# Bench washer for 96-well microplates

## Who needs it and why
- A firm that rents laboratory instruments to start-ups and test labs. Units change hands several times a year, are run by newcomers, and are cleaned and checked between hirers.
- It needs a full-plate microplate washer with a 96-channel head, which fills and empties all wells at once. Bottles and vacuum source stand apart.

## Targets
- 300 units a year.
- 300 µl into every well within 2 s, even to 5 %; at most 5 µl left after emptying.
- First liquid in the wells within 5 s of pressing start.
- Takes a plate with magnet insert, 0.5 kg.
- At most 430 mm wide, 500 mm deep with the mains plug in, and 320 mm high; 18 kg at most.
- Whatever comes down on a hand or a badly placed plate presses with 25 N at most.
- The parts that dip into the wells come off without tools in 3 minutes, and go back only one way round.
- Spills and internal leaks stay away from mains parts.
- Works cost up to 3,500 EUR; tooling up to 30,000 EUR in all.

## Must fit
- Plates to ANSI/SLAS 1, 2 and 4: 127.76 x 85.48 x 14.35 mm, wells 9 mm apart.
- Three liquids through hoses of 8 mm bore; waste through 10 mm bore to a vacuum of -200 to -600 mbar.
- Switched and measured vacuum for a separate filter plate, on two quick-connect ports.
- Six bottle sensors on 3.5 mm jacks; USB type B.
- Mains 115 or 230 V, 150 W, IEC 60320 C14 inlet.
- Salt buffers with detergent; wiping with alcohol.
- IEC 61010-1.

## Maker
- An instrument builder with its own assembly and test, and suppliers for mouldings, castings, extrusions, machining, welding, sheet metal, forming, printing, rubber and electronics.

## Design

**What the brief comes down to**

A fill is 96 x 0.3 = 28.8 ml, so 2 s asks for 0.86 l/min. Three cases size the mechanics: a hand under the needles, a head that catches on its way up, and a plate with its insert, 0.5 kg. Hirers will clean the head badly unless that is easy.

**1. Load beside the head, not in front of it**

The plate moves and the head stays over one place, so the thick hoses flex only with the lift. The carrier is 167 x 132 mm. With loading and washing places 190 apart, side by side, the washer is 388 wide. Loading from the front would add the carrier's 132 to a depth of 455 with the plug in: 587, against 500 allowed. The room behind the loading place takes the electrics; the tower behind the head takes lift, pump and valves.

**2. A belt for speed, one rod for guidance**

Lowering by 33 mm at 20 mm/s takes 1.7 s. That leaves 3.3 s for 190 mm, or 58 mm/s. A screw of 2 mm lead would have to turn at 1,700 rpm. A 20-tooth pulley on a 2 mm belt moves 40 mm a turn, so 100 mm/s needs 150 rpm. At its full 1.2 A the motor's 0.4 N m at 6.4 mm radius would press on a hand in the way with 63 N, so I cap it at 0.4 A, which leaves 21 N. I rate the drive at 10 N; 1 kg at 2 m/s² takes 2 N, and opening the plate's lever 7 x 10 / 20 = 3.5 N.

The carrier runs on one 10 mm rod at the rear and a roller at the front, so there is no second rod to align. If the rod bore all 10 N of carrier and payload in mid-span, it would sag 10 x 267³ / (48 x 200,000 x 491) = 0.04 mm. Two toes, 0.5 above the front strip, catch a carrier that tips. A lip 3 high keeps spills on the deck from the drive.

**3. Every plate into the same corner**

The seat has 1 mm of play for easy loading. A spring lever then pushes the plate's corner with about 5 N toward the corner opposite. Friction under 0.5 kg is about 5 x 0.3 = 1.5 N, and once a wall is touched only 5 / 1.41 x 0.7 = 2.5 N pushes on. A spring half as strong would leave 1.2 N, and a heavy plate would stick there. A fixed post opens the lever over the last 5 to 7 mm of travel, so it needs no motor.

**4. A screw that lifts but cannot press**

Head, arm and slide weigh about 16 N. With the nut fixed to the slide, a motor that can raise 16 N can also push down with 16 N; with the weight that is 32 N, over the limit of 25. So the slide only rests on the nut's block. The screw lifts it and its weight lowers it. It can also be raised by hand with the power off.

A head that catches on its way up sees the motor's full force. At 0.33 A that would be about 120 N: 104 N on a hand above the head, and 25.7 N m on the two ball bushings if it caught at its front edge, 214 mm from the rods; they bear 22. So I cap the current at 0.1 A, which gives 0.0333 N m and 2π x 0.0333 x 0.36 / 0.002, about 38 N. That leaves 38 - 16 = 22 N on the hand, and 38 x 0.214 = 8.1 N m on the bushings. Raising the head takes only 0.014 N m. The Tr8 x 2 screw locks itself, so there is no brake. A heel under the nut's block stops the nut 0.5 past the stroke. The home flag sits on the slide, so it shows whether the head itself is up.

The motor hangs under the deck. On top of the lift, which is 235 high, its 40 mm would stand in the display's place and push the tower up by some 20 mm, close to the 320 allowed.

**5. A head meant to fill evenly and be brushed through**

One open chamber under a large lid is simple, but 1 bar on 110 x 75 mm lifts the lid with 825 N, so the lid would have to be thick and its knobs tight. Instead, drilled galleries run through the block into narrow chambers at its ends. There the liquid pushes with about 100 N.

Each well has a suction needle and a dispensing needle. At 0.86 l/min a dispensing needle of 0.6 bore and 18.8 length drops about 0.9 kPa; its 4.5 mm gallery drops less than 0.02 kPa, so the needles set the flow. Dispensing needles lean 4 degrees: upright, they would enter the gallery near its edge, and the gallery cannot move over because the suction needles pass 0.9 beside it. They open just under its crown, so priming drives air out. Every second dispensing gallery is blind in the middle, which sends a quarter of the flow through the front chamber and rinses it.

**6. Off by hand, back one way**

Two hand screws release the front plate and one knob releases the head, which slides off two rods. The tubing bar stays on the arm with its hoses. One rod is 6.35 thick and the head's other hole is 5.3, so a turned head does not go on. Three set screws level the head, and stay set.

**7. Somewhere to prime and soak**

With the carrier away, the head sinks its full 60 mm and dips its needles into a tub under it. The suction tips stop 6 above the tub's floor. The carrier passes 3.5 over the rim. The tub lifts out, and its drain slips over a spigot with an O-ring. It hangs in a closed basin of the base, so drips stay outside the electrics.

**8. Water on one side, mains on the other**

Pump and valves stand in the tower, behind a bulkhead and a cast dam 6 high, which lead a leak to the rear opening and slots in the floor. Two hoses run under the deck, and a leak there would spread over the floor plate to the mains inlet. So a steel strip 12 high, and 4.5 where it passes under the rear panel, crosses that plate from the rear wall to the front and keeps the leak on the side of those slots. Silicone bonds it and seals its ends. Hoses to the head stand in loops beside the lift, and every internal hose ends under a clamping nut. Leads from pump and valves cross the bulkhead in grommets. The four-pole leads have different connector series, so the lift motor cannot be plugged into the carrier's stronger driver. The cover's slot leaves room for a fourth liquid barb.

**9. A housing to spare the tooling budget**

An injection mould for a cover this size would probably take the whole 30,000 EUR. So cover and shield are formed from sheet over simple tools, and the head and blocks are milled. The cover is ABS V0; with the cast base, steel floor and rear panel it forms the fire enclosure.

**Making**
- Base: cast in A356, walls 6 thick with 1 degree of draft; pads and basin milled.
- Cover and shield: vacuum-formed with leaning sides, then routed.
- Carrier, arm and lift: milled 6061, anodised.
- Head in PET, tub in PP, valve blocks in acetal: milled and drilled.
- Panels and brackets: laser-cut, with simple bends.
- Rods, flange and pins: turned stainless. Seals: moulded silicone.
- Bought: motors, belt, bushings, screw, pump, valves, fittings, supply, inlet and display.

**Assembly and service**
1. Strips, pins and lever post go onto the base, then carrier drive and carrier.
2. Lift foot, screw with nut block, slide, top, column and arm follow.
3. Spigot, pump and the liquids' valve block go in, then rear panel, bulkhead with the vacuum's valve block, supply, board and the floor with its strip.
4. Needles are bonded on gauge blocks, each kind to one plane. Bar and head are hung.
5. Cover, tub and shield come last. The display's lead has a loop, so the cover lifts off before it is unplugged.

**Check against the brief**
The model that follows lacks a damper on the head's fall, which must be in it before release.
- 300 a year: no made plastic part needs an injection mould, but the hours for bonding 192 x 300 = 57,600 needles have to be worked out.
- Fill in 2 s: the pump is rated at 2.5 l/min; to be tested, as is the 5 µl residue. Evenness isn't shown: flow goes with about the fourth power of the bore, so 5 % allows the needles' 0.6 to vary by 1.25 %, or 0.0075. Drawn tube varies more; they have to be sorted by flow, then tested.
- First liquid in 5 s: met if the damped head keeps up with the nut; 1.9 + 1.7 = 3.6 s, with 1.4 s left for ramps and valves. From the tub the head would have to rise first, 60 / 20 = 3 s, which makes 6.6 s. So the controller raises it as soon as a programme is chosen, and offers start only once it is up.
- 0.5 kg payload: carrying it, met, with 0.04 mm of sag against the toes' 0.5; centring at that weight, 2.5 N against 1.5 N of friction, to be tested.
- Size: met, 388 x 455 with plug x 288, against 430 x 500 x 320. Mass: met, 15 kg of 18.
- 25 N: missed when a held-up head is let go; 16 N from the weight at rest. The hoses' stiffness, and the knock when a held-up head is let go and drops onto the nut's block, are to be tested. Falling 20 onto a hand that yields 5, the head hits with 16 x 25 / 5 = 80 N, a miss; a damper that acts only downward must slow the slide's fall to about 50 mm/s, which equals a free drop of 0.13. At the nut's 20 mm/s it leaves 16 x 30 / 50 = 9.6 N to bend the hoses. Which damper does this, where it fits between lift and hoses, and whether 9.6 N is enough for them have to be worked out.
- Cleaning: no tools and one way round, met; 3 minutes to be tested.
- Salt buffers: needles and front plate are 316, but the head's rods, flange and guide pin are 303, which pits in salt; they must be 316 too.
- Leaks: missed; one from the head's hoses can reach mains parts until the base has the rib named below.
- Detergent, alcohol on the formed plastics, IEC 61010-1: to be tested.
- Plates, hoses, ports and sockets: met; seat 128.8 x 86.5, needles 9 apart, barbs for 8 and 10 mm, two quick couplings, six 3.5 mm jacks, USB type B, C14 inlet, supply for 100 to 240 V.
- 150 W: met; the board's fuse passes 4 A x 24 V = 96 W, for which a supply of 80 % efficiency draws 120 W.
- Cost and tooling: not costed; prices for parts and tools have to be added up before release. Formed covers, milled head and single-rod carrier serve it.

Weak spots that remain:
- Upward, the head can push with 22 N, and the carrier sideways with 21 N. The shield has no interlock and is open toward the loading place; whether it needs one has to be settled under IEC 61010-1. Whether the capped motors lift head and hoses, and open the lever against its spring, is to be tested; so is the upward push, which grows if the screw is well greased: at 46 % efficiency to 48 - 16 = 32 N, and the current cap must then drop.
- Nothing senses a missing plate, and the carrier has no encoder. A plate sensor has to be added, and the driver's stall report tried in the encoder's place.
- If the drain's suction fails, the tub holds about 160 ml, or 4 s of full flow; it needs a level sensor that stops the pump.
- The shield clears the raised head's top knob by only 0.9 mm, and one hand screw by 1.0. Formed sheet can vary by as much, so its roof and the wall toward the loading place must move outward.
- Two hoses run under the deck, outside the dam; a leak there lands on the floor plate, where only the strip keeps it from the mains inlet. The head's two hoses pass beyond the dam as well, and nothing on the deck keeps their leak from the power supply and the opening over the mains inlet: the base needs a rib round both.

design.py (build123d, millimetres) builds the pieces and their assembly, and ends with product, the parts list, where each made piece names the folder of its shop programs. Its other words: bodies: what moves as one, the first standing still; joins: how the copies of a body hold; joints: a tree, each at 0 in the pose drawn; after: joints that move first; holds_by: the pair that keeps a setting, or hand, or load; stops: copies that meet at the end of a range; couples: gears, screws, belts and cables; followers: pushed along until they touch; springs: their two ends; cables: drawn only; order: each copy with the way it comes from, and how far; show: about six seconds of the product at work; in_place: wound, tied or threaded where it sits; yearly: how many are made in a year; spec: the ratings, loads, sizes and flows of such a product; drives: what moves each axis; tools: tool points with their payload; unit: two parts of one bought reducer or screw. Part 1 of 4:

FILE: design.py
"""Full-plate microplate washer with a 96-channel head.

The rear wall stands at y = 0 and the deck lies toward +y; the tower is at -x, the low housing at +x.
"""
import functools
import math

from build123d import *


# ---- Stock and screws
SHEET = 1.52                                        # 16 gauge
CLEAR = {3: 3.4, 4: 4.5, 5: 5.5}                    # clearance holes
CBORE = {3: 6.5, 4: 8}                              # counterbores for cap screws
CSINK = {3: 6.8, 4: 9}                              # countersinks, ISO 10642
PITCH = {3: 0.5, 4: 0.7, 5: 0.8, 6: 1, 10: 1, 12: 1.5, 14: 1.5}
CLINCH_HOLE = 5.4                                   # self-clinching nut M4
LEAD_IN, RELIEF = 0.4, 1.3

# ---- Base
WIDTH, DEPTH = 388, 392
FOOT_D, FOOT_H, FLOOR_T = 25, 8, 1.9
BASE_LO, UNDER, DECK, RIM = FOOT_H + FLOOR_T, 72, 78, 84
BASE_WALL, BASE_R, DRAFT = 6, 7, 1
BAY_FRONT = 234
LIP_Y, LIP_W, LIP_H = 246, 9, 3
DRIP_AT, DRIP_SIZE, DRIP_DEPTH = (94, 318), (134, 108), 1.5
FEET = [(s * 161, y) for s in (-1, 1) for y in (30, 362)]
FLOOR_SCREWS = [(s * 184, y) for s in (-1, 1) for y in (75, 235, 345)]
BOSS_D = 13
DAM_X, DAM_Y, DAM_W = -24, 121, 5                   # keeps a leak in the wet bay, and leads it to the rear opening
PANEL_Y, PANEL_TOP = 5, 101
PANEL_X, PANEL_LO, PANEL_LIP = (-122, 180), 12, 12  # two bent lips stiffen the panel beside and under the mains inlet
PANEL_COAT = 0.06                                   # powder, on each side
REAR_SCREWS = [(x, z) for x in (-110, 59) for z in (23, 62)]
PIN_X, PIN_Z = (-37.5, -160.5), 51
SPOT = 0.3                                          # depth of a spot face at its middle
STRIP_Y, REAR_STRIP_Y, STRIP_SIZE = 382.5, 258, (380, 11, 1)
FLOOR_STRIP_X, FLOOR_STRIP_Y, FLOOR_STRIP_SIZE = 0, (5.5, 385.3), (12, 12)       # keeps a leak under the deck from the mains inlet
FLOOR_STRIP_END = (2.5, 4.5)                        # length and height of its rear end, which passes under the rear panel

# ---- Cover
WALL, SEAM = 3, 0.3
COVER_HALF, LEAN = 192, 0.1                         # the side walls lean in by 1 in 10
TOWER_W = 191
SKIRT = RIM - 20                                    # the formed skin runs on below the trim line
RIDGE, SCREEN_TILT = (75, 289), 15.8
SHOULDER_Z, SHOULDER_R = 246, 22
FRONT_ARC = [(234.5, SKIRT), (229, 170), (221, 250)]
CROWN_ARC = [(260, 164), (90, 181.5), (14.5, 180.5)]
LOW_REAR_Y, BAND_TOP, BAND_SLOPE = 4.5, 103.5, 0.9
EDGE_R, FRONT_R, COVE_R = 6, 5, 7
INLET_X, BARB_Z, BARB_PITCH = -161, 107, 36
WASTE_X, WASTE_Z = -27, 102
HOODS = [(INLET_X, 23, 228, 11, 221), (WASTE_X, 26, 120, 14, 111)]               # x, width, top, slot width, slot top
HOOD_H = 5.5
BOARD_Z = DECK + 10
JACK_X, JACK_PITCH, JACK_Z = 1.5, 12.5, BOARD_Z + 6.6
JACKS = [JACK_X + i * JACK_PITCH for i in range(6)]
USB_X, USB_Z = 87, BOARD_Z + 7.1
MAINS_X, MAINS_Z, MAINS_SIZE = 159, 63.5, (32, 73)
VENT_X, VENT_Z, VENT_PITCH, VENT_W, VENTS = 140, 113.5, 8.5, 3.6, 7
COVER_SCREWS = [(-106, 90), (99, 90), (136, 90)]
LUG_Y, LUG_Z, LUG_IN, LUG_TOP = (39, 209), 93, 181, 100
SLOT_TOP, SLOT_END = 102.6, 184
WINDOW_W, WINDOW_NECK, WINDOW_KNEE, WINDOW_TOP = 75, 64, 174, 198
COUPLING_X, COUPLING_Z, COUPLING_NOTCH = (-152.5, -173.5), 94, (-184, -143, 107.5)
SCREEN_X, SCREEN_S = -96.5, 70                      # middle of the screen, measured down the slope from the ridge
BEZEL, SCREEN_VIEW, SCREEN_HOLE = (142, 114, 0.5), (72, 56), (80, 66)
DISPLAY_SCREWS = [(a * 48, b * 36) for a in (-1, 1) for b in (-1, 1)]
SPACER_L, GASKET_T, GASKET_GAP = 4, 3, 2            # foam keeps spills from the display
STYLUS_S, STYLUS_L, STYLUS_D, STYLUS_DEPTH = 143, 118, 12.7, 1

# ---- Shield
SHIELD_X, SHIELD_HALF, SHIELD_LO, SHIELD_T = -99, 93, 36, 3.1
SHIELD_BACK, SHIELD_R, SHIELD_CORNER = 223, 40, 6
ROOF_ARC = [(202, 244), (296, 238), (400, 217)]
VEE_Z, VEE_TIP, VEE_HALF, VEE_FALL = 241, 373, 54, 0.17                          # the triangle that is sunk into the roof
ARCH_R, ARCH_H, NECK_D = 12.5, 3, 6
NEAR_CUT = [(225, 150), (265, 182), (379, 154)]     # lower edge of the wall that the carrier passes under
FAR_CUT = [(225, 104), (345, 104), (379, 86)]

# ---- Plate, to ANSI/SLAS 1-2004 and 4-2004
PLATE_L, PLATE_W, WELL_PITCH, COLUMNS, ROWS = 127.76, 85.48, 9, 12, 8

# ---- Wash head, about the middle of its underside
HEAD_X, HEAD_Y, HEAD_Z = -95, 318, 147
HEAD_L, HEAD_W, HEAD_H, HEAD_EDGE = 138, 100, 27, 0.5
NEEDLE_GAP = 2                                      # the suction needle stands on the +x side of its well
SUCTION_NEEDLE, FILL_NEEDLE = (1.4, 0.9, 34, 15), (0.9, 0.6, 18.8, 10.5)
FILL_LEAN = 4                                       # degrees; no drilled gallery has room over an upright dispensing needle
NEEDLE_PLAY, NEEDLE_LEAD_IN = 0.05, 0.15            # epoxy wicks into the play from the lead-in, and seals each needle
SUCTION_HOLE, FILL_HOLE = SUCTION_NEEDLE[0] + NEEDLE_PLAY, FILL_NEEDLE[0] + NEEDLE_PLAY
SUCTION_PILOT = (1.5, 6)                            # starts that hole's long drill
FILL_SLOT, SUCTION_SLOT = (6.6, 4.8), (19.2, 6)
SLOT_L, SLOT_DEPTH = 110, 12
# Two galleries for each column of wells: x from the column, height, diameter. The suction needles pass beside the lower one,
# and stand 2.7 proud in the upper one, so that waste which runs back stays out of them.
# The dispensing needles open 0.6 under the lower one's crown, which is level with the chambers' roofs: priming drives the air out first
FILL_GALLERY, SUCTION_GALLERY = (-2.9, 6.7, 4.5), (NEEDLE_GAP / 2, 18.9, 5.2)
# Every second dispensing gallery is blind from both ends, so a quarter of the flow rinses the front chamber on its way to the needles
BLIND_DEPTH = HEAD_W / 2 - 3.5
CORD, GROOVE_W, GROOVE_DEPTH, SEAL_OFF, SEAL_EAR = 1.5, 2, 1.2, 2, 1.6
SEAL_NUB, NUB_PITCH = (GROOVE_W + 0.2, 0.6), 30     # diameter and height of the beads that hold a seal in its groove
BAR_T, PORT_X, RISER_Y, FRONT_T, FRONT_CHAMFER = 14, 24, -5.5, 4.6, 1.2
RISER_D, DIFFUSER = 5, (40, FILL_SLOT[1], 8)        # the pocket slows the inflow, so that all wells fill alike
TIE_X, TIE_Z, TIE_D, TIE_L, TIE_IN, TIE_THREAD = 62.5, 14, 5, 125, 11, 13
KEY_D, KEY_L, TIE_HOLES = 6.35, 97, (5.3, 6.7)       # one rod is thicker, so that the head goes on one way round only
KNOB_Y = -10
FLANGE_D, FLANGE_T, HUB_D, HUB_H = 58, 2.5, 12, 13
FLANGE_BOSS = (37, 5)                               # carries the knob's pull out to the levelling screws
FLANGE_SCREWS = [(a * 18, b * 17) for a in (-1, 1) for b in (-1, 1)]
GUIDE_Y, GUIDE_D, GUIDE_H, GUIDE_STUD = 22, 6, 19, 6.3
INSERTS, INSERT_D, INSERT_L = [*FLANGE_SCREWS, (0, GUIDE_Y)], 4, 4

# ---- Arm, about the knob's axis
ARM_Z, ARM_T, ARM_W, ARM_L, ARM_H, ARM_BLEND = 180, 8, 60, 100, 39, 3.2
ARM_ROWS = (15, 31)
ARM_SCREWS = [(x, z) for x in (-10, 24) for z in ARM_ROWS]
ARM_DOWELS = [(7, z) for z in ARM_ROWS]
ARM_HOLES = [(s * 23, y) for s in (-1, 1) for y in (-25, -42)]
LEVEL_R, FORK_PLAY = 26.5, 0.1
# The tubing bar hangs loosely on two shoulder screws, and stays there with its hoses when the head is drawn off.
BAR_SCREW_X, BAR_SCREW_L, BAR_FLOAT = 11, 14, 0.6
BAR_SCREWS = [(s * BAR_SCREW_X, -(HEAD_W + BAR_T) / 2 - KNOB_Y) for s in (-1, 1)]
DISC_D, DISC_T, DISC_R, THIRDS = 47, 2.66, 18.5, (30, 150, 270)

# ---- Priming tub
TUB_AT, TUB_RIM, TUB_BODY, TUB_ROOM, TUB_SUMP = (HEAD_X, 320), (136, 100, 13), (129, 93, 10), (120, 84, 7), (114, 78, 7)
TUB_TOP, TUB_STEP, TUB_FLOOR, TUB_LO, TUB_EDGE = 83.5, 75, 66, 59, 2
# The tub lifts out by hand. It hangs in a closed basin of the casting, so what creeps under its rim stays outside the base and is wiped up
BASIN_Z, BASIN_PLAY, BASIN_WALL, BASIN_FLOOR = TUB_LO - 1.5, 0.4, 5.5, 5
# Its drain slips over a spigot in the basin's floor, sealed by an O-ring 9 x 1.5 that is squeezed by 20 %
TUB_DRAIN, DRAIN_D, DRAIN_LEAD_IN, O_RING = (-47, 29), 12, 0.8, (9, 1.5)
SPIGOT_H, SPIGOT_BORE, SPIGOT_SEAT, SPIGOT_L, SPIGOT_FLANGE = 8.3, 5, 16, 11, (20, 1)  # heights from the basin's floor
RING_Z, RING_GROOVE, SPIGOT_THREAD = 5.2, (9.6, 2), 8.5

# ---- Carrier, about the middle of the plate
TRAVEL, WASH_AT, STROKE = 193, 190, 60
LOAD_X = HEAD_X + WASH_AT
CARRIER_X, CARRIER_REAR, CARRIER_FRONT = (-79, 88), -64, 68                      # the rear rail passes the couplings' elbow plugs
CARRIER_LO, SEAT_Z, CARRIER_TOP, TONGUE_Z, TOE_Z, TOE_W = 87, 95, 99, 92, 79.5, 13
ROLLER_X, ROLLER_D, ROLLER_W = 81, 12, 5
ROLLER_Z = DECK + STRIP_SIZE[2] + ROLLER_D / 2
SEAT_PLAY, SEAT_LEAD_IN = 1, 2                      # the seat's rim is chamfered at 30 degrees
# The lever lies sunk in the rail, level with the plate's flange. Its flat face pushes the plate's corner toward the corner opposite.
PIVOT, LEVER_Z, LEVER_SWING = (74, 37), 93, 24
NOSE_ANGLE, NOSE_L, LEVER_HUB, PIVOT_L = 22, 16.5, 5.7, 4
LOBE, TAIL, ANCHOR_Z = (10, -2, 3.5), (14, -20, 2.5), 92.4                       # x, y and radius, about the pivot
SPRING_PIN, SPRING_Z, SPRING_BORE, HOOK_D = (PIVOT[0] + LOBE[0], 60.5), 95.3, 4.8, 2.5
SPRING = (0.5, 4, 19, 17.5)                         # wire, outside, coils, free length inside the hooks: 0.67 N/mm, 5.3 N on a plate, 7 N open
SPRING_L = SPRING_PIN[1] - PIVOT[1] - LOBE[1] + HOOK_D                           # the hooks bear on the far sides of pin and anchor
POST_AT, POST_T, POST_W, POST_H = (LOAD_X + PIVOT[0] + TAIL[0] + TAIL[2], HEAD_Y + PIVOT[1] + TAIL[1] + 3.5), 1.9, 16, 13
POST_HOLES = [(s * 4, -16.5) for s in (-1, 1)]

# ---- Carrier drive: a belt of 2 mm pitch over two pulleys of 20 teeth
ROD_D, ROD_Y, ROD_Z, BUFFER_T = 10, 214, 89, 2
SLIDE_X, SLIDE_L, SLIDE_HALF, LEDGE = 109, 70, 10, (8, 20)
BUSH_D, BUSH_L = 12, 15
DOWEL_GRIP = 0.02
TONGUE_SCREWS = [(s * 24, 14) for s in (-1, 1)]
HOLDER_L, HOLDER_W = 20, 30
HOLDER_X = (SLIDE_X + SLIDE_L / 2 + BUFFER_T, SLIDE_X - SLIDE_L / 2 - TRAVEL - BUFFER_T)
HOLDER_SCREWS, HOLDER_SET, FORK_IN = [(15, s * 10) for s in (-1, 1)], 12, 4
BELT_Y, BELT_Z, BELT_W, BELT_IN, BELT_OUT, BELT_PITCH, TEETH = 186, 89, 6, 6.1, 6.7, 2, 20
PULLEY_X, IDLER_X = 159, -126
IDLER_T, IDLER_SLOTS = 6.35, (-17, 16)
CLAMP_L, CLAMP_T, CLAMP_SCREWS, TOOTH_W, TOOTH_H = 18, 4, [(0, s * 6) for s in (-1, 1)], 1.2, 0.8
CLAMP_GROOVES = [(i + 0.5) * BELT_PITCH for i in range(-4, 4)]
MOTOR_W, MOTOR_L, MOTOR_PILOT, SHAFT_D, SHAFT_L, SHAFT_FLAT = 42, 40, 22, 5, 22, 2
MOTOR_HOLES = [(a * 15.5, b * 15.5) for a in (-1, 1) for b in (-1, 1)]           # NEMA 17
FORK_HOLES = [(0, s * 9.5) for s in (-1, 1)]
FLAG_T, FLAG_HOLES = 0.91, [(-12, -9.5), (-4, -9.5)]

# ---- Lift, about its screw: Tr8 x 2 between two rods
LIFT_Y, LIFT_ROD_X, LIFT_W, LIFT_BACK, LIFT_FRONT, SCREW_LEAD = 154, 24, 74, -21, 16, 2
LIFT_FOOT_W, LIFT_FOOT_H, LIFT_TOP_H, ROD_GRIP = 82, 22, 14, 0.03
LIFT_FOOT_SCREWS = [(a * 35, b * 13) for a in (-1, 1) for b in (-1, 1)]
LIFT_DOWELS = [(s * 35, 0) for s in (-1, 1)]
LIFT_ROD_D, BUSHING_D, BUSHING_L = 12, 21, 57       # LM12LUU: the pair bears 22 N m, and the head's weight gives 1.7
LIFT_SLIDE_Z = DECK + LIFT_FOOT_H + BUFFER_T + STROKE
LIFT_TOP_Z = LIFT_SLIDE_Z + BUSHING_L + BUFFER_T
LIFT_NOSE_X, LIFT_NOSE_H = (-18, 32), 31
LIFT_FORK_X, LIFT_FORK_Z, LIFT_FLAG_Y = 9, 6, 32
# The slide only rests on the nut's block. The screw lifts it and its own weight lowers it, so at rest the needles press with 16 N on a hand
# or a cocked plate, and the head can be raised by hand with the power off. The block's tail runs in the column's slot, against turning
NUT_SEAT, NUT_BLOCK_W, NUT_BLOCK_T, NUT_TAIL = 29, 22, 12, -28                   # the seat's height in the slide
NUT_ROOM, TAIL_PLAY, NUT_BORE, NUT_FLANGE_T = NUT_BLOCK_W + 1, 0.4, 10.3, 3.5
NUT_R, NUT_ANGLES = 8, range(45, 360, 90)
# The nut has a stop of its own: just past the stroke, a heel under its block lands on the foot, and keeps its screws off the turning coupler.
# The heel reaches round the flange toward the screw's axis, so the nut doesn't cock, and the motor can back it off
NUT_OVERRUN, HEEL_Y = 0.5, (LIFT_BACK + 1, -7)
HEEL_H = NUT_SEAT - NUT_BLOCK_T + BUFFER_T - NUT_OVERRUN
BEARING = (6, 15, 5)                                # 696
BEARING_SEAT = 2 * BEARING[2] + 0.2                 # the head's weight holds the pair on its shoulder, clear of the retainer
RETAINER_SCREWS = [(s * 12.5, 0) for s in (-1, 1)]
COLUMN_T, COLUMN_X, COLUMN_H = 7.94, 25, LIFT_TOP_Z + LIFT_TOP_H - DECK
COLUMN_SCREWS = [(s * COLUMN_X, z) for s in (-1, 1) for z in (LIFT_FOOT_H / 2, LIFT_TOP_Z + LIFT_TOP_H / 2 - DECK)]
COUPLER_Z, COUPLER_L = 91, 20

# ---- Wet parts
BLOCK_X, BLOCK_H, BLOCK_AXIS, BLOCK_Y = (-19, 28), 25, 15, 10
VALVE_PORT, VALVE_SCREW, VALVE_BASE, PORT_D = 6, 14.5, 6, 5
BUFFER_TOP, BUFFER_BORE, BUFFER_PORT = 226, 5, 4.5
BUFFER_L, BUFFER_STATIONS = BUFFER_TOP - DECK, [BUFFER_TOP - BARB_Z - i * BARB_PITCH for i in range(3)]
BUFFER_SPINE, BUFFER_ENDS = 8, (BUFFER_STATIONS[-1] - 11, BUFFER_STATIONS[0] + 11)                    # the block is cut back to a spine beyond its valves
BUFFER_SCREWS = [(13, -6.5), (23, -18.5)]
VACUUM_L, VACUUM_STATIONS = 108, [18 + i * 24 for i in range(4)]                  # vent, filtration, head, tub
VACUUM_SCREWS = [(16, 30), (16, 78)]
AIR_PORT, AIR_D, AIR_Z = 8, 2.5, -5                 # the filtration valve's third port, led up through the block to a check valve
BULKHEAD_X, BULKHEAD_Y, BULKHEAD_TOP = WASTE_X + BLOCK_H - BLOCK_AXIS, (9, 172), 186
BULKHEAD_SCREWS = [(y, -11) for y in (40, 100, 160)]
GROMMETS, GROMMET_HOLE = [(40, 156), (64, 156), (88, 156), (130, 119)], 18       # a bore of 14.5 passes a four-pole plug beside the other leads
SADDLE_AT, SADDLE_HOLE = (160, 148), 4.8
PUMP_AT, MOUNT_H = (-118, 84), 8
PUMP_MOUNTS = [(a * 20, b * 26) for a in (-1, 1) for b in (-1, 1)]
PUMP_PORT_X, PUMP_PORT_Y, PUMP_H = -43, 13, 48
COUPLING_Y, COUPLING_MID = 225.5, sum(COUPLING_X) / 2                            # the latches stand 5 out of the cover; 15 stay free for elbow plugs, behind the carrier
COUPLING_SCREWS = [(0, -12), (0, -20)]
FILTER_SENSOR_AT = (COUPLING_X[1], 146)
HOSE_D = {4.5: 6, 6.5: 9, 8.5: 12}                  # outside of the hose on each size of barb

# ---- Electrics
BOARD_X, BOARD_Y, BOARD_T = (-6, 112), (7, 132), 1.6
BOARD_SCREWS = [(6, 31), (56, 31), (106, 31), (6, 126), (106, 126)]
JACK_BODY, JACK_PINS, JACK_PIN_D = (10, 15), {"S": (0, 3.5), "R": (3, 8), "T": (0, 12.5)}, 1.5        # from the barrel's axis and the panel's inner face
JACK_LEGS = [(x + a, PANEL_Y + SHEET + b) for x in JACKS for a, b in JACK_PINS.values()]
USB_LEGS = [(USB_X + s * 6, 15.3) for s in (-1, 1)]
SUPPLY_AT, SUPPLY_SIZE = (147, 118), (62, 103.4, 40)
SUPPLY_SCREWS = [(a * 22, b * 36) for a in (-1, 1) for b in (-1, 1)]
MAINS_CUT, MAINS_DEPTH, PLUG_Z = (28, 69), 34, 46
INLET_GRIP = SHEET + 2 * PANEL_COAT + 0.1           # from the inlet's flange to its catches: the coated panel, and room to spring out
EARTH_AT, BASE_EARTH, TAG_T, EARTH_STEP = (128, 48), (108, 150), 0.8, 4            # the panel's stud, the base's screw; a tag and its nut
# The board's plugs: place and number of poles.
PLUGS = {name: (4, 41 + i * 7.6, {"pump": 4, "vacuum sensor": 3, "filter sensor": 3}.get(name, 2)) for i, name in enumerate(
    ["vent", "filtration", "liquid 1", "liquid 2", "liquid 3", "drain", "suction", "dispense", "pump", "vacuum sensor", "filter sensor"])}
PLUGS |= {"display": (17.5, 126, 4), "lift fork": (34, 126, 3), "lift motor": (50, 126, 4), "carrier motor": (74, 126, 4), "carrier fork": (90, 126, 3), "supply": (104, 104, 2),
          "flow sensor": (44, 84, 3)}
# JST series: pitch, depth of the header, and its height with the plug in.
SERIES = {"XH": (2.5, 5.8, 10), "XA": (2.5, 6.4, 10), "PH": (2, 4.5, 8), "ZH": (1.5, 3.5, 5.6)}
# The four-pole leads differ in pin-out or current, so each has a series of its own and fits one header only. The pump's is XH, like the valves' and sensors'.
OWN_SERIES = {"display": "ZH", "lift motor": "PH", "carrier motor": "XA"}
SUPPLY_LEGS = [(PLUGS["supply"][0] + s * 1.98, PLUGS["supply"][1] + 0.55) for s in (-1, 1)]
DECK_HOLES, DECK_HOLE = [(COUPLING_MID, 176), (-33, 161), (62, 150)], 20         # for the filtration hose, the drain hose and the motors' leads

UP, DOWN = (Align.CENTER, Align.CENTER, Align.MIN), (Align.CENTER, Align.CENTER, Align.MAX)
SLOPE = math.tan(math.radians(DRAFT))


def base_face(z):
    """How far the base's drafted walls have moved in at height z."""
    return (z - BASE_LO) * SLOPE


def cover_side(z):
    return COVER_HALF - LEAN * (z - RIM)


def cover_rear(z):
    return PANEL_Y - WALL + (z - PANEL_TOP) * SLOPE


def low_rear(z):
    """The leaning rear wall of the low housing."""
    return LOW_REAR_Y + (CROWN_ARC[2][0] - LOW_REAR_Y) * (z - SKIRT) / (CROWN_ARC[2][1] - SKIRT)


def shield_side(z):
    return SHIELD_HALF - LEAN * (z - DECK)


def shield_front(z):
    return DEPTH - base_face(z) + SHIELD_T + 0.2


def rear_plane(y):
    """Sketches on it take (x, z); its normal points to the rear."""
    return Plane.XZ.offset(-y)


def screen_plane():
    tilt = math.radians(SCREEN_TILT)
    return Plane((SCREEN_X, RIDGE[0] + SCREEN_S * math.cos(tilt), RIDGE[1] - SCREEN_S * math.sin(tilt)), (1, 0, 0), (0, math.sin(tilt), math.cos(tilt)))


def lug_places(inset):
    """The cover's side screws, square to its leaning wall and inset from its outside."""
    out = [(s, y, Vector(s, 0, LEAN).normalized()) for s in (-1, 1) for y in LUG_Y]
    return [Plane(Vector(s * cover_side(LUG_Z), y, LUG_Z) - n * inset, (0, 1, 0), n).location for s, y, n in out]


def on_circle(r, angles, centre=(0, 0)):
    return [(centre[0] + r * math.cos(math.radians(a)), centre[1] + r * math.sin(math.radians(a))) for a in angles]


def creases(solid, where):
    """The sharp edges of a solid whose middle passes the test."""
    def sharp(edge):
        faces = [f for f in solid.faces() if any(edge.is_same(e) for e in f.edges())]
        return len(faces) == 2 and faces[0].normal_at(edge @ 0.5).get_angle(faces[1].normal_at(edge @ 0.5)) > 5
    return [e for e in solid.edges() if where(e @ 0.5) and sharp(e)]


def panel(x0, x1, y0, y1, r=0):
    """A rectangle by its limits, with corners of radius r."""
    with BuildSketch() as s:
        with Locations(((x0 + x1) / 2, (y0 + y1) / 2)):
            RectangleRounded(x1 - x0, y1 - y0, r) if r else Rectangle(x1 - x0, y1 - y0)
    return s.sketch


def figure(points, r=0):
    """A polygon; a third number at a point is that corner's own radius."""
    with BuildSketch() as s:
        turn = sum(a[0] * b[1] - a[1] * b[0] for a, b in zip(points, [*points[1:], points[0]]))
        Polygon(*[p[:2] for p in (points if turn > 0 else points[::-1])], align=None)
        for p in points:
            if radius := p[2] if len(p) > 2 else r:
                fillet(s.vertices().sort_by_distance((*p[:2], 0))[0], radius)
    return s.sketch


def oblong(x, y, length, width, angle=0):
    with BuildSketch() as s:
        with Locations((x, y)):
            SlotOverall(length, width, rotation=angle)
    return s.sketch


def wrapped(*discs):
    """The outline of a band that is laid anticlockwise round discs (x, y, radius); a negative radius is a hollow."""
    pairs = list(zip(discs, [*discs[1:], discs[0]]))
    turns = [math.degrees(math.atan2(b[1] - a[1], b[0] - a[0]) - math.acos((a[2] - b[2]) / math.dist(a[:2], b[:2]))) for a, b in pairs]
    with BuildSketch() as s:
        with BuildLine():
            for (a, b), turn, after in zip(pairs, turns, [*turns[1:], turns[0]]):
                arc = on_circle(b[2], (turn, after), b)
                TangentArc(*arc, tangent=Line(*on_circle(a[2], [turn], a), arc[0]) % 1)
        make_face()
    return s.sketch


def shrunk(sketch, by):
    with BuildSketch() as s:
        add(sketch)
        if by:
            offset(amount=-by, kind=Kind.INTERSECTION)
    return s.sketch


def slab(sketch, z0, z1, plane=Plane.XY, taper=0):
    """A sketch drawn out from z0 to z1 over a plane."""
    with BuildPart() as p:
        extrude(plane.offset(z0) * sketch, z1 - z0, dir=plane.z_dir, taper=taper)
    return p.part


def turned(profile):
    """A solid of revolution about z through (radius, z) corners."""
    with BuildPart() as p:
        revolve(Plane.XZ * figure(profile), Axis.Z)
    return p.part


def angle_piece(foot, upright, thick):
    """Sheet bent once, with an inside radius of one thickness. The foot (x, y) lies on z = 0; the upright (x, z) has its outer face on y = 0."""
    with BuildPart() as p:
        with BuildSketch(Plane.YZ):
            add(figure([(0, 0, 2 * thick), (0, 200), (-thick, 200), (-thick, thick, thick), (-60, thick), (-60, 0)]))
        extrude(amount=200, both=True)
        add(slab(foot, 0, 2 * thick) + slab(upright, 0, 2 * thick, Plane.XZ), mode=Mode.INTERSECT)
    return p.part


def pierced(sketch, *holes):
    """A sketch with round holes, given as (diameter, places)."""
    with BuildSketch() as s:
        add(sketch)
        for d, places in holes:
            with Locations(*places):
                Circle(d / 2, mode=Mode.SUBTRACT)
    return s.sketch


def hole(d, depth, lead_in=0):
    """At each current place, into the face under it."""
    Cylinder(d / 2, depth, align=DOWN, mode=Mode.SUBTRACT)
    if lead_in:
        Cone(d / 2, d / 2 + lead_in, lead_in, align=DOWN, mode=Mode.SUBTRACT)


def drilled(d, depth):
    """A passage that ends in the drill's point."""
    hole(d, depth)
    with Locations((0, 0, -depth)):
        Cone(0, d / 2, d / 2 * math.tan(math.radians(20)), align=DOWN, mode=Mode.SUBTRACT)


def tapped(d, depth):
    """A blind thread, with its tap drill two pitches deeper."""
    hole(d, depth)
    hole(d - PITCH[d], depth + 2 * PITCH[d])


def counterbored(d, sunk, depth):
    hole(CLEAR[d], depth)
    hole(CBORE[d], sunk)


def countersunk(d, depth):
    hole(CLEAR[d], depth)
    Cone(CLEAR[d] / 2, CSINK[d] / 2, (CSINK[d] - CLEAR[d]) / 2, align=DOWN, mode=Mode.SUBTRACT)


def at(point, z=(0, 0, 1), x=None):
    """A place whose z axis, and x axis if given, point that way."""
    return Plane(point, x or ((0, 1, 0) if z[0] else (1, 0, 0)), z).location


def spots(place, points, z=0):
    return [place * Pos(x, y, z) for x, y in points]


X, Y, Z, NX, NY, NZ = (1, 0, 0), (0, 1, 0), (0, 0, 1), (-1, 0, 0), (0, -1, 0), (0, 0, -1)

# ---- Where the modules stand
HEAD = Pos(HEAD_X, HEAD_Y, HEAD_Z)
ARM = Pos(HEAD_X, HEAD_Y + KNOB_Y, ARM_Z)
CARRIER = Pos(LOAD_X, HEAD_Y)
SLIDE = Pos(SLIDE_X, ROD_Y, ROD_Z)
HOLDERS = [at((HOLDER_X[0], ROD_Y, ROD_Z)), at((HOLDER_X[1], ROD_Y, ROD_Z), Z, NX)]
LIFT = Pos(HEAD_X, LIFT_Y)
BUFFER_BLOCK = at((INLET_X + BLOCK_AXIS, BLOCK_Y + BLOCK_X[1], BUFFER_TOP), X, NY)
VACUUM_BLOCK = at((WASTE_X - BLOCK_AXIS, BLOCK_Y, WASTE_Z + VALVE_PORT), NX, Z)
BULKHEAD = at((BULKHEAD_X, 0, DECK), Z, Y)
PUMP = Pos(*PUMP_AT, DECK + MOUNT_H)
LEVER_POST = at((POST_AT[0] + POST_T, POST_AT[1], DECK), Z, NY)
COUPLING_PANEL = Pos(COUPLING_MID, COUPLING_Y, DECK)
IDLER = Pos(IDLER_X, BELT_Y, DECK)
SUPPLY = Pos(*SUPPLY_AT, DECK)
BUFFER_FEET = [(BUFFER_BLOCK * Pos(x, BUFFER_L, z)).position for x, z in BUFFER_SCREWS]
DRAIN = Pos(*TUB_AT, BASIN_Z) * Pos(*TUB_DRAIN)
WELLS = [((i - (COLUMNS - 1) / 2) * WELL_PITCH, (j - (ROWS - 1) / 2) * WELL_PITCH) for i in range(COLUMNS) for j in range(ROWS)]
GALLERY_X = sorted({x for x, _ in WELLS})
FILL_TIPS = [Pos(x - NEEDLE_GAP / 2, y, -FILL_NEEDLE[3]) * Rot(0, -FILL_LEAN, 0) for x, y in WELLS]
FILL_SEATS = [tip * at((0, 0, FILL_NEEDLE[3]), NZ) for tip in FILL_TIPS]


# ================================================================ Cover and shield

def raised(outline, plane, depth, flare, inset, wall):
    """A bulge in a formed skin, with flared flanks and a rounded edge; its top lies on the plane."""
    top = shrunk(outline, inset * math.tan(math.radians(45 - flare / 2)))
    bulge = slab(top, -inset, -depth, plane, taper=-flare).solid()
    return bulge.fillet(wall + 1.5 - inset, bulge.faces().sort_by(Axis(plane.origin, plane.z_dir))[-1].edges())


def cover_form(inset=0):
    """The cover as one solid, inset from its outside: at WALL it is the forming tool."""
    def between(left, right):
        return slab(shrunk(figure([(left(50), 50), (right(50), 50), (right(300), 300), (left(300), 300)]), inset), -300, 300, Plane.XZ)

    far = CROWN_ARC[0][0]
    tower_side = figure([(cover_rear(SKIRT), SKIRT), (far, SKIRT), (far, RIDGE[1] - (far - RIDGE[0]) * math.tan(math.radians(SCREEN_TILT))),
                         (*RIDGE, EDGE_R + 1), (cover_rear(SHOULDER_Z), SHOULDER_Z, SHOULDER_R)])
    band_side = figure([(cover_rear(SKIRT), SKIRT), (40, SKIRT), (40, BAND_TOP + 38 * BAND_SLOPE), (cover_rear(BAND_TOP), BAND_TOP, WALL + 1.5)])
    with BuildSketch() as low_side:
        with BuildLine():
            Polyline(CROWN_ARC[2], (LOW_REAR_Y, SKIRT), (far, SKIRT), CROWN_ARC[0])
            ThreePointArc(*CROWN_ARC)
        make_face()
        fillet(low_side.vertices().sort_by(Axis.Y)[-1], EDGE_R + 1)
    with BuildSketch() as front:
        with BuildLine():
            ThreePointArc(*FRONT_ARC)
            Polyline(FRONT_ARC[2], (214, 300), (-20, 300), (-20, SKIRT), FRONT_ARC[0])
        make_face()
    tower = slab(shrunk(tower_side, inset), -200, 200, Plane.YZ) & between(lambda z: -cover_side(z), lambda z: cover_side(z) - 2 * COVER_HALF + TOWER_W)
    low, band = (slab(shrunk(s, inset), -200, 200, Plane.YZ) & between(lambda z: -50, cover_side) for s in (low_side.sketch, band_side))
    seen = lambda p: p.Z > SKIRT + 5 and p.Y < far - 10
    with BuildPart() as p:
        add(tower.solid().fillet(EDGE_R - inset, creases(tower, seen)))
        add(low.solid().fillet(EDGE_R - inset, creases(low, lambda q: seen(q) and q.X > 100)))
        add(slab(shrunk(front.sketch, inset), -200, 200, Plane.YZ), mode=Mode.INTERSECT)
        fillet(creases(p.part, lambda q: seen(q) and -20 < q.X < 5 and q.Z < 185 and q.Y < 215), COVE_R + inset)
        fillet(creases(p.part, lambda q: seen(q) and q.Y > 210), FRONT_R - inset)
        add(band.solid().fillet(WALL + 1.2 - inset, creases(band, lambda q: seen(q) and q.X > 100 and q.Y < 30)) & slab(panel(-60, 200, -10, 20), 0, 200))
        for x, wide, top, *_ in HOODS:                                           # hoods round the barbs
            face = Plane((x, cover_rear(0) - HOOD_H, 0), (1, 0, 0), (0, -1, SLOPE))
            add(raised(panel(-wide / 2, wide / 2, SKIRT + 6, top, 7), face, HOOD_H + WALL + 3, 10, inset, WALL))
    return p.part


def rear_cuts():
    """Slots, notches and vents of the cover's rear wall, in (x, z)."""
    cuts = [panel(x - slot / 2, x + slot / 2, SKIRT, top, slot / 2 - 0.5) for x, _, _, slot, top in HOODS]
    cuts.append(panel(JACKS[0] - 6.5, JACKS[-1] + 7, SKIRT, JACK_Z + 7, 4))
    cuts.append(panel(USB_X - 7, USB_X + 7, USB_Z - 6, USB_Z + 6, 1.7))
    cuts.append(panel(MAINS_X - MAINS_SIZE[0] / 2 - 1, MAINS_X + MAINS_SIZE[0] / 2 + 1, SKIRT, PANEL_TOP, 1.7))
    for z in (VENT_Z + i * VENT_PITCH for i in range(VENTS)):
        cuts.append(oblong((VENT_X + cover_side(z) - 9) / 2, z, cover_side(z) - 9 - VENT_X, VENT_W))
    return cuts


def front_cuts():
    """The carrier's slot with the lift's window, and the couplings' notch, in (x, z)."""
    wide, neck = WINDOW_W / 2, WINDOW_NECK / 2
    window = figure([(SLOT_END, SKIRT), (SLOT_END, SLOT_TOP, 2), (HEAD_X + wide, SLOT_TOP), (HEAD_X + wide, WINDOW_KNEE, 8), (HEAD_X + neck, WINDOW_KNEE + 7),
                     (HEAD_X + neck, WINDOW_TOP, 3), (HEAD_X - neck, WINDOW_TOP, 3), (HEAD_X - neck, WINDOW_KNEE + 7), (HEAD_X - wide, WINDOW_KNEE, 8), (HEAD_X - wide, SKIRT)])
    return [window, panel(*COUPLING_NOTCH[:2], SKIRT, COUPLING_NOTCH[2], 3)]


def make_cover():
    outside, inside, screen = cover_form(), cover_form(WALL), screen_plane()
    with BuildPart() as p:
        add(outside)
        add(inside, mode=Mode.SUBTRACT)
        split(bisect_by=Plane.XY.offset(RIM + SEAM))
        add([slab(s, -25, 15, Plane.XZ) for s in rear_cuts()], mode=Mode.SUBTRACT)
        add([slab(s, -245, -215, Plane.XZ) for s in front_cuts()], mode=Mode.SUBTRACT)
        with Locations(rear_plane(0)), Locations(*COVER_SCREWS):
            hole(CLEAR[4], 8)
        with Locations(*lug_places(-1)):
            hole(CLEAR[4], 6)
        with BuildSketch(screen):
            RectangleRounded(BEZEL[0] + 0.4, BEZEL[1] + 0.4, 2.2)
        extrude(amount=-BEZEL[2], mode=Mode.SUBTRACT)
        with BuildSketch(screen):
            RectangleRounded(*SCREEN_HOLE, 3.5)
        extrude(amount=-6, mode=Mode.SUBTRACT)
        with Locations(screen.offset(-BEZEL[2])), Locations(*DISPLAY_SCREWS):
            countersunk(3, 5)
        with Locations(screen), Locations((0, STYLUS_S - SCREEN_S, STYLUS_D / 2 - STYLUS_DEPTH)):       # trough for the stylus
            Cylinder(STYLUS_D / 2, STYLUS_L, rotation=(0, 90, 0), mode=Mode.SUBTRACT)
            with GridLocations(STYLUS_L, 0, 2, 1):
                Sphere(STYLUS_D / 2, rotation=(0, 90, 0), mode=Mode.SUBTRACT)
    return p.part


def bezel_outline():
    with BuildSketch() as s:
        RectangleRounded(*BEZEL[:2], 2)
        RectangleRounded(*SCREEN_VIEW, 1, mode=Mode.SUBTRACT)
    return s.sketch


def make_bezel():
    return slab(bezel_outline(), -BEZEL[2], 0)


def gasket_outline():
    with BuildSketch() as s:
        RectangleRounded(SCREEN_HOLE[0] - 1, SCREEN_HOLE[1] - 1, 3)
        RectangleRounded(SCREEN_VIEW[0] + 0.5, SCREEN_VIEW[1] + 1, 1, mode=Mode.SUBTRACT)
    return s.sketch


def make_screen_gasket():
    return slab(gasket_outline(), 0, GASKET_T)


def shield_form(inset=0):
    """The shield as one solid, inset from its outside: at SHIELD_T it is the forming tool."""
    low, back = SHIELD_LO - 20, ROOF_ARC[0][0]
    with BuildSketch() as side:
        with BuildLine():
            ThreePointArc(*ROOF_ARC)
            Polyline(ROOF_ARC[2], (ROOF_ARC[2][0], low), (back - 8, low), ROOF_ARC[0])
        make_face()
        add(figure([(100, low), (shield_front(low), low), (shield_front(300), 300), (100, 300)]), mode=Mode.INTERSECT)
        fillet(side.vertices().sort_by_distance((*ROOF_ARC[2], 0))[0], SHIELD_R)
    across = figure([(SHIELD_X + s * shield_side(z), z) for s, z in ((-1, 0), (1, 0), (1, 300), (-1, 300))])
    hood = slab(shrunk(side.sketch, inset), -250, 50, Plane.YZ) & slab(shrunk(across, inset), -420, -150, Plane.XZ)
    floor = Plane((SHIELD_X, SHIELD_BACK, VEE_Z), (-1, 0, 0), (0, -VEE_FALL, -1))
    vee = figure([(-VEE_HALF, -40, 6), (VEE_HALF, -40, 6), (VEE_HALF, 0, 20), (0, VEE_TIP - SHIELD_BACK + 8, 4), (-VEE_HALF, 0, 20)])
    with BuildPart() as p:
        add(hood.solid().fillet(SHIELD_CORNER - inset, creases(hood, lambda q: q.Z > low + 10 and q.Y > back + 10)))
        add(raised(vee, floor, 16, 50, -inset, 0.4), mode=Mode.SUBTRACT)
        for x in PIN_X:                                                          # arches round the pins
            face = Plane((x, shield_front(PIN_Z) + ARCH_H, PIN_Z), (-1, 0, 0), (0, 1, SLOPE))
            add(raised(panel(-ARCH_R, ARCH_R, low + 6 - PIN_Z, ARCH_R, ARCH_R - 0.5), face, ARCH_H + SHIELD_T + 1, 35, inset, SHIELD_T))
    return p.part


def shield_trim(lower_edge):
    """What is cut off a side wall, in (y, z): all behind the tower's face and under the lower edge."""
    with BuildSketch() as s:
        with BuildLine():
            arc = [(y + 0.3, z) for y, z in FRONT_ARC]
            ThreePointArc(*arc)
            Polyline(arc[2], (190, arc[2][1]), (190, SKIRT), arc[0])
        make_face()
        add(figure([(190, 10), (190, lower_edge[0][1]), lower_edge[0], (*lower_edge[1], 20), (*lower_edge[2], 4),
                    (DEPTH - 5, lower_edge[2][1], 3.3), (DEPTH - 5, 10)]))
    return s.sketch


def shield_notches():
    """The slots for the pins, and the two corners under the side walls' edges, in (x, z)."""
    edge = lambda s, z: (SHIELD_X + s * (shield_side(z) - SHIELD_CORNER - 0.5), z)
    corners = [figure([edge(s, 10), (*edge(s, top), 3), (SHIELD_X + s * 110, top), (SHIELD_X + s * 110, 10)]) for s, top in ((1, NEAR_CUT[2][1]), (-1, FAR_CUT[2][1]))]
    return [oblong(x, PIN_Z - 15.25, 30 + NECK_D + 0.5, NECK_D + 0.5, 90) for x in PIN_X] + corners


def make_shield():
    outside, inside = shield_form(), shield_form(SHIELD_T)
    with BuildPart() as p:
        add(outside)
        add(inside, mode=Mode.SUBTRACT)
        add(slab(panel(-250, 50, SHIELD_BACK, 420), SHIELD_LO, 300), mode=Mode.INTERSECT)
        add(slab(shield_trim(NEAR_CUT), SHIELD_X + 66, 50, Plane.YZ), mode=Mode.SUBTRACT)
        add(slab(shield_trim(FAR_CUT), -250, SHIELD_X - 66, Plane.YZ), mode=Mode.SUBTRACT)
        add([slab(s, -410, 9.5 - DEPTH, Plane.XZ) for s in shield_notches()], mode=Mode.SUBTRACT)
    return p.part


# ================================================================ Base

def base_outline(z, inset, r):
    edge = base_face(z) + inset
    return panel(edge - WIDTH / 2, WIDTH / 2 - edge, edge, DEPTH - edge, r - base_face(z))


def basin_outline(more=0):
    x, y = (size / 2 + BASIN_PLAY + more for size in TUB_BODY[:2])
    return Pos(*TUB_AT) * panel(-x, x, -y, y, TUB_BODY[2] + more)


def base_room(low=BASE_LO):
    """The hollow under the deck, round the tub's basin and between the bosses for the floor's screws."""
    basin = slab(basin_outline(BASIN_WALL), BASIN_Z - BASIN_FLOOR, UNDER + 1, taper=-DRAFT).solid()
    with BuildPart() as p:
        add(slab(base_outline(low, BASE_WALL, 6), low, UNDER, taper=DRAFT))
        add(basin.fillet(BASIN_FLOOR, basin.faces().sort_by(Axis.Z)[0].edges()), mode=Mode.SUBTRACT)
        fillet(p.faces().sort_by(Axis.Z)[-1].edges(), 3)
        with Locations(*[(x, y, low) for x, y in FLOOR_SCREWS]):
            Cone(BOSS_D / 2 + base_face(low), BOSS_D / 2 + base_face(UNDER + 1), UNDER + 1 - low, align=UP, mode=Mode.SUBTRACT)
    return p.part

@functools.cache
def base_block(low=BASE_LO):
    """The outside of the casting, without stock; its skirt ends at z = low."""
    whole = slab(base_outline(low, 0, BASE_R), low, RIM, taper=DRAFT)
    bay = slab(panel(-LUG_IN - 6, LUG_IN + 6, BASE_WALL + 1, BAY_FRONT + 20, 4), DECK, RIM + 1, taper=-3).solid()
    with BuildPart() as p:
        extrude(Plane.XY.offset(low) * base_outline(low, 0, BASE_R), DECK - low, taper=DRAFT)
        fillet(p.faces().sort_by(Axis.Z)[-1].edges(), 3)
        rim = whole & slab(figure([(-1, DECK - 4), (BAY_FRONT + 1, DECK - 4), (BAY_FRONT, RIM), (-1, RIM)]), -200, 200, Plane.YZ)
        add(rim - bay.fillet(2, bay.faces().sort_by(Axis.Z)[0].edges()))         # the rim under the cover's edge
        for s in (-1, 1):                                                        # lugs for the cover's side screws
            inner = lambda z: s * (cover_side(z) - WALL * math.hypot(1, LEAN))
            across = slab(figure([(s * LUG_IN, DECK - 1), (inner(DECK - 1), DECK - 1), (inner(LUG_TOP), LUG_TOP), (s * (LUG_IN + 0.6), LUG_TOP)]), -DEPTH, 0, Plane.XZ)
            for y in LUG_Y:
                add(across & slab(figure([(y - 8, DECK - 1), (y + 8, DECK - 1), (y + 7, LUG_TOP, 4), (y - 7, LUG_TOP, 4)]), -200, 200, Plane.YZ))
        add(slab(panel(6.5 - WIDTH / 2, WIDTH / 2 - 6.5, LIP_Y - LIP_W / 2, LIP_Y + LIP_W / 2, 4), DECK, DECK + LIP_H, taper=20))       # keeps spills from the drive
        fillet(creases(p.part, lambda q: abs(q.Y - LIP_Y) < LIP_W and abs(q.X) < WIDTH / 2 - 6), 2)
        half, end = DAM_W / 2, WIDTH / 2 - 4
        dam = figure([(DAM_X - half, 4), (DAM_X + half, 4), (DAM_X + half, DAM_Y + half, 10 + DAM_W), (-end, DAM_Y + half), (-end, DAM_Y - half), (DAM_X - half, DAM_Y - half, 10)])
        add(slab(dam, DECK, RIM, taper=5))
        fillet(creases(p.part, lambda q: abs(q.Z - DECK) < 0.01 and -LUG_IN < q.X < DAM_X + DAM_W and 20 < q.Y < DAM_Y + DAM_W and (q.X > DAM_X - 20 or q.Y > DAM_Y - DAM_W)), 1.5)
        with BuildSketch(Plane.XY.offset(DECK)), Locations(DRIP_AT):
            RectangleRounded(*DRIP_SIZE, 10)
        extrude(amount=-DRIP_DEPTH, taper=60, mode=Mode.SUBTRACT)
    return p.part


def base_openings():
    """Milled through the top plate: for the rear panel and the inlet, and for the lift's motor."""
    rear = figure([(-135, PANEL_Y), (186, PANEL_Y), (186, 21), (LUG_IN - 1.5, 29), (LUG_IN - 1.5, 58), (118, 58), (118, 25), (-135, 25)], 9.7)
    half = MOTOR_W / 2 + 1.5
    return rear, LIFT * panel(-half, half, -half, half, 5)


def mains_notch():
    return panel(MAINS_X - MAINS_SIZE[0] / 2 - 1, MAINS_X + MAINS_SIZE[0] / 2 + 1, MAINS_Z - MAINS_SIZE[1] / 2 - 2, RIM + 10, 4)


def make_base():
    rear, motor = base_openings()
    threads = {3: [*[p for holder in HOLDERS for p in spots(holder, HOLDER_SCREWS)], *spots(IDLER, [(x, 0) for x in IDLER_SLOTS]), *spots(LEVER_POST, POST_HOLES),
                   *spots(COUPLING_PANEL, COUPLING_SCREWS), *spots(BULKHEAD, BULKHEAD_SCREWS), *spots(Pos(), BOARD_SCREWS)],
               4: [*spots(LIFT, LIFT_FOOT_SCREWS), *spots(PUMP, PUMP_MOUNTS), Pos(*BASE_EARTH), Pos(*FILTER_SENSOR_AT)]}
    top, through = Plane.XY.offset(DECK), DECK - UNDER + 1
    with BuildPart() as p:
        add(base_block())
        add(base_room(), mode=Mode.SUBTRACT)
        add(slab(rear, 0, RIM + 1), mode=Mode.SUBTRACT)
        add(slab(motor, UNDER - 1, DECK + 1), mode=Mode.SUBTRACT)
        add(slab(basin_outline(), BASIN_Z, DECK + 1), mode=Mode.SUBTRACT)
        with Locations(DRAIN):
            hole(SPIGOT_SEAT, BASIN_FLOOR + 1, LEAD_IN)
        add(slab(mains_notch(), -10, 1, Plane.XZ), mode=Mode.SUBTRACT)
        for d, places in threads.items():
            with Locations(top), Locations(*[(q.position.X, q.position.Y) for q in places]):
                hole(d, through)
        with Locations(LIFT * Pos(0, 0, DECK)), Locations(*LIFT_DOWELS):
            hole(5 - DOWEL_GRIP, through, LEAD_IN)
        with Locations(top), Locations(*DECK_HOLES):
            hole(DECK_HOLE, through)
        with Locations((PULLEY_X, BELT_Y, DECK)):
            hole(MOTOR_PILOT + 0.1, through)
            with Locations(*MOTOR_HOLES):
                countersunk(3, through)
        for d, places in ((3, [q.position for q in spots(SUPPLY, SUPPLY_SCREWS)]), (4, BUFFER_FEET)):
            with Locations(*[at((q.X, q.Y, UNDER), NZ) for q in places]):
                counterbored(d, SPOT, through)
        with Locations(*[at((x, y, BASE_LO), NZ) for x, y in FLOOR_SCREWS]):
            tapped(4, 10)
        with Locations(*[at((x, base_face(z) - 1, z), NY) for x, z in REAR_SCREWS]):
            counterbored(4, 1 + SPOT, 8)
        with Locations(*[at((x, DEPTH - base_face(PIN_Z) + 1, PIN_Z), Y) for x in PIN_X]):
            hole(5, BASE_WALL + 2)
            hole(10.5, 1 + SPOT)
        with Locations(*lug_places(WALL - 1)):
            hole(4, 9.5)
    return p.part


def floor_outline():
    with BuildSketch() as s:
        add(pierced(panel(2 - WIDTH / 2, WIDTH / 2 - 2, 2, DEPTH - 2, 5), (CLEAR[4], FLOOR_SCREWS), (CLINCH_HOLE, FEET)))
        with Locations((95, 110)), GridLocations(12, 0, 9, 1):                   # air for the supply; the closed deck above bars burning drops
            SlotOverall(50, 4, rotation=90, mode=Mode.SUBTRACT)
        with Locations((-80, 28)), GridLocations(10, 0, 12, 1):                  # let a leak out, under the rear opening
            SlotOverall(36, 4, rotation=90, mode=Mode.SUBTRACT)
    return s.sketch


def make_floor_plate():
    return slab(floor_outline(), 0, FLOOR_T)


def floor_strip_flats():
    half, (foot, high), (end, low) = (FLOOR_STRIP_Y[1] - FLOOR_STRIP_Y[0]) / 2, FLOOR_STRIP_SIZE, FLOOR_STRIP_END
    return (panel(-half, half, -foot, 0),
            figure([(-half, 0), (half, 0), (half, high), (end - half, high), (end - half, low), (-half, low)]), SHEET)


def make_floor_strip():
    return angle_piece(*floor_strip_flats())


PANEL_BENDS = (PANEL_X[1] - 2 * SHEET, PANEL_LO + 2 * SHEET)                     # where the side lip and the lower lip leave the flat
PANEL_LIPS = ((PANEL_BENDS[1] + 2, PANEL_TOP), (20, PANEL_BENDS[0] - 2))         # from and to, along each bend


def rear_panel_outline():
    left, (right, low) = PANEL_X[0], PANEL_BENDS
    edge = [(left, low, 3), (right, low), (right, PANEL_TOP), (USB_X + 6.5, PANEL_TOP), (USB_X + 6.5, USB_Z - 6, 1), (USB_X - 6.5, USB_Z - 6, 1), (USB_X - 6.5, PANEL_TOP),
            (WASTE_X + 10, PANEL_TOP, 1), (WASTE_X + 10, WASTE_Z - 10, 5), (WASTE_X - 10, WASTE_Z - 10, 5), (WASTE_X - 10, PANEL_TOP, 1), (left, PANEL_TOP, 3)]
    with BuildSketch() as s:
        add(pierced(figure(edge), (CLINCH_HOLE, REAR_SCREWS + COVER_SCREWS), (6.3, [(x, JACK_Z) for x in JACKS]), (4, [EARTH_AT])))
        with Locations((MAINS_X, MAINS_Z)):
            RectangleRounded(MAINS_CUT[0] + 0.3, MAINS_CUT[1] + 0.3, 1, mode=Mode.SUBTRACT)
    return s.sketch


def make_rear_panel():
    lip = figure([(-1, 0), (SHEET, 0, SHEET), (SHEET, SHEET - PANEL_LIP), (2 * SHEET, SHEET - PANEL_LIP), (2 * SHEET, SHEET, 2 * SHEET), (-1, SHEET)])
    (right, low), (side, lower) = PANEL_BENDS, PANEL_LIPS
    with BuildPart() as p:
        extrude(rear_panel_outline(), SHEET, dir=Z)
        add(slab(lip, -side[1], -side[0], Plane((right, 0, 0), X, NY)))
        add(slab(lip, -lower[1], -lower[0], Plane((0, low, 0), NY, NX)))
    return p.part


def strip_outline():
    with BuildSketch() as s:
        RectangleRounded(*STRIP_SIZE[:2], 1.5)
    return s.sketch


def make_glide_strip():
    return slab(strip_outline(), 0, STRIP_SIZE[2])


def shield_pin_profile():
    """Head, neck, collar and M5 stud; z = 0 is the face that seats on the base."""
    collar = SPOT + 0.2 + ARCH_H - 0.3
    neck, top = collar + SHIELD_T + 0.8, collar + SHIELD_T + 5.3
    return [(0, top), (7.6, top), (8, top - 0.4), (8, neck), (NECK_D / 2, neck), (NECK_D / 2, collar), (5, collar), (5, 0),
            (1.9, 0), (1.9, -RELIEF), (2.5, -RELIEF), (2.5, -7.4), (1.9, -8), (0, -8)]


def make_shield_pin():
    with BuildPart() as p:
        add(turned(shield_pin_profile()))
        with Locations((0, 0, shield_pin_profile()[0][1])):
            hole(2.5, 4)
        with BuildSketch(Plane.XY.offset(shield_pin_profile()[0][1])):
            RegularPolygon(1.25, 6, major_radius=False)
        extrude(amount=-2.5, mode=Mode.SUBTRACT)
    return p.part


def make_priming_tub():
    with BuildPart() as p:
        for size, z0, z1, mode in ((TUB_RIM, DECK, TUB_TOP, Mode.ADD), (TUB_BODY, TUB_LO, DECK, Mode.ADD), (TUB_ROOM, TUB_STEP, TUB_TOP, Mode.SUBTRACT), (TUB_SUMP, TUB_FLOOR, TUB_STEP, Mode.SUBTRACT)):
            with BuildSketch(Plane.XY.offset(z0 - DECK)):
                RectangleRounded(*size)
            extrude(amount=z1 - z0, mode=mode)
        fillet(p.faces().sort_by(Axis.Z)[-1].edges(), TUB_EDGE)
        with Locations(at((*TUB_DRAIN, TUB_LO - DECK), NZ)):                     # drain
            hole(DRAIN_D, TUB_FLOOR - TUB_LO, DRAIN_LEAD_IN)
    return p.part


def spigot_profile():
    """Nose, flange and the shank that is bonded into the base; z = 0 lies on the basin's floor."""
    nose, seat, flange, thick = DRAIN_D / 2 - 0.1, SPIGOT_SEAT / 2 - 0.05, SPIGOT_FLANGE[0] / 2, SPIGOT_FLANGE[1]
    return [(SPIGOT_BORE / 2, SPIGOT_H), (nose - 0.5, SPIGOT_H), (nose, SPIGOT_H - 0.9), (nose, thick), (flange, thick), (flange, 0),
            (seat, 0), (seat, LEAD_IN - SPIGOT_L), (seat - LEAD_IN, -SPIGOT_L), (SPIGOT_BORE / 2, -SPIGOT_L)]


def make_drain_spigot():
    root, wide = RING_GROOVE
    with BuildPart() as p:
        add(turned(spigot_profile()))
        add(make_ring(DRAIN_D, root, wide, RING_Z - wide / 2), mode=Mode.SUBTRACT)
        with Locations(at((0, 0, -SPIGOT_L), NZ)):                               # for the elbow
            hole(10, SPIGOT_THREAD)
            drilled(10 - PITCH[10], SPIGOT_THREAD + 2 * PITCH[10])
    return p.part


# ================================================================ Carrier and its drive

def lever_stop():
    """Where the lever's lobe meets the rail when no plate is in."""
    turn = math.radians(LEVER_SWING)
    return PIVOT[1] + LOBE[0] * math.sin(turn) + LOBE[1] * math.cos(turn) + LOBE[2]


def seat_outline():
    """For a plate to ANSI/SLAS 1. The walls at -x and -y are its datum."""
    return panel(-PLATE_L / 2, PLATE_L / 2 + SEAT_PLAY, -PLATE_W / 2, PLATE_W / 2 + SEAT_PLAY)


def toe_gaps():
    """What is cut from the front rail to leave its two toes, in (x, z)."""
    x0, x1, low = *CARRIER_X, TOE_Z - 4
    return [figure([(x0 + 15, low), (x1 - 16, low), (x1 - 16 - CARRIER_LO + low, CARRIER_LO, 5), (x0 + 15 + CARRIER_LO - low, CARRIER_LO, 5)]),
            figure([(x0 - 1, CARRIER_LO), (x0 - 1, low), (x0 + 8, low)])]
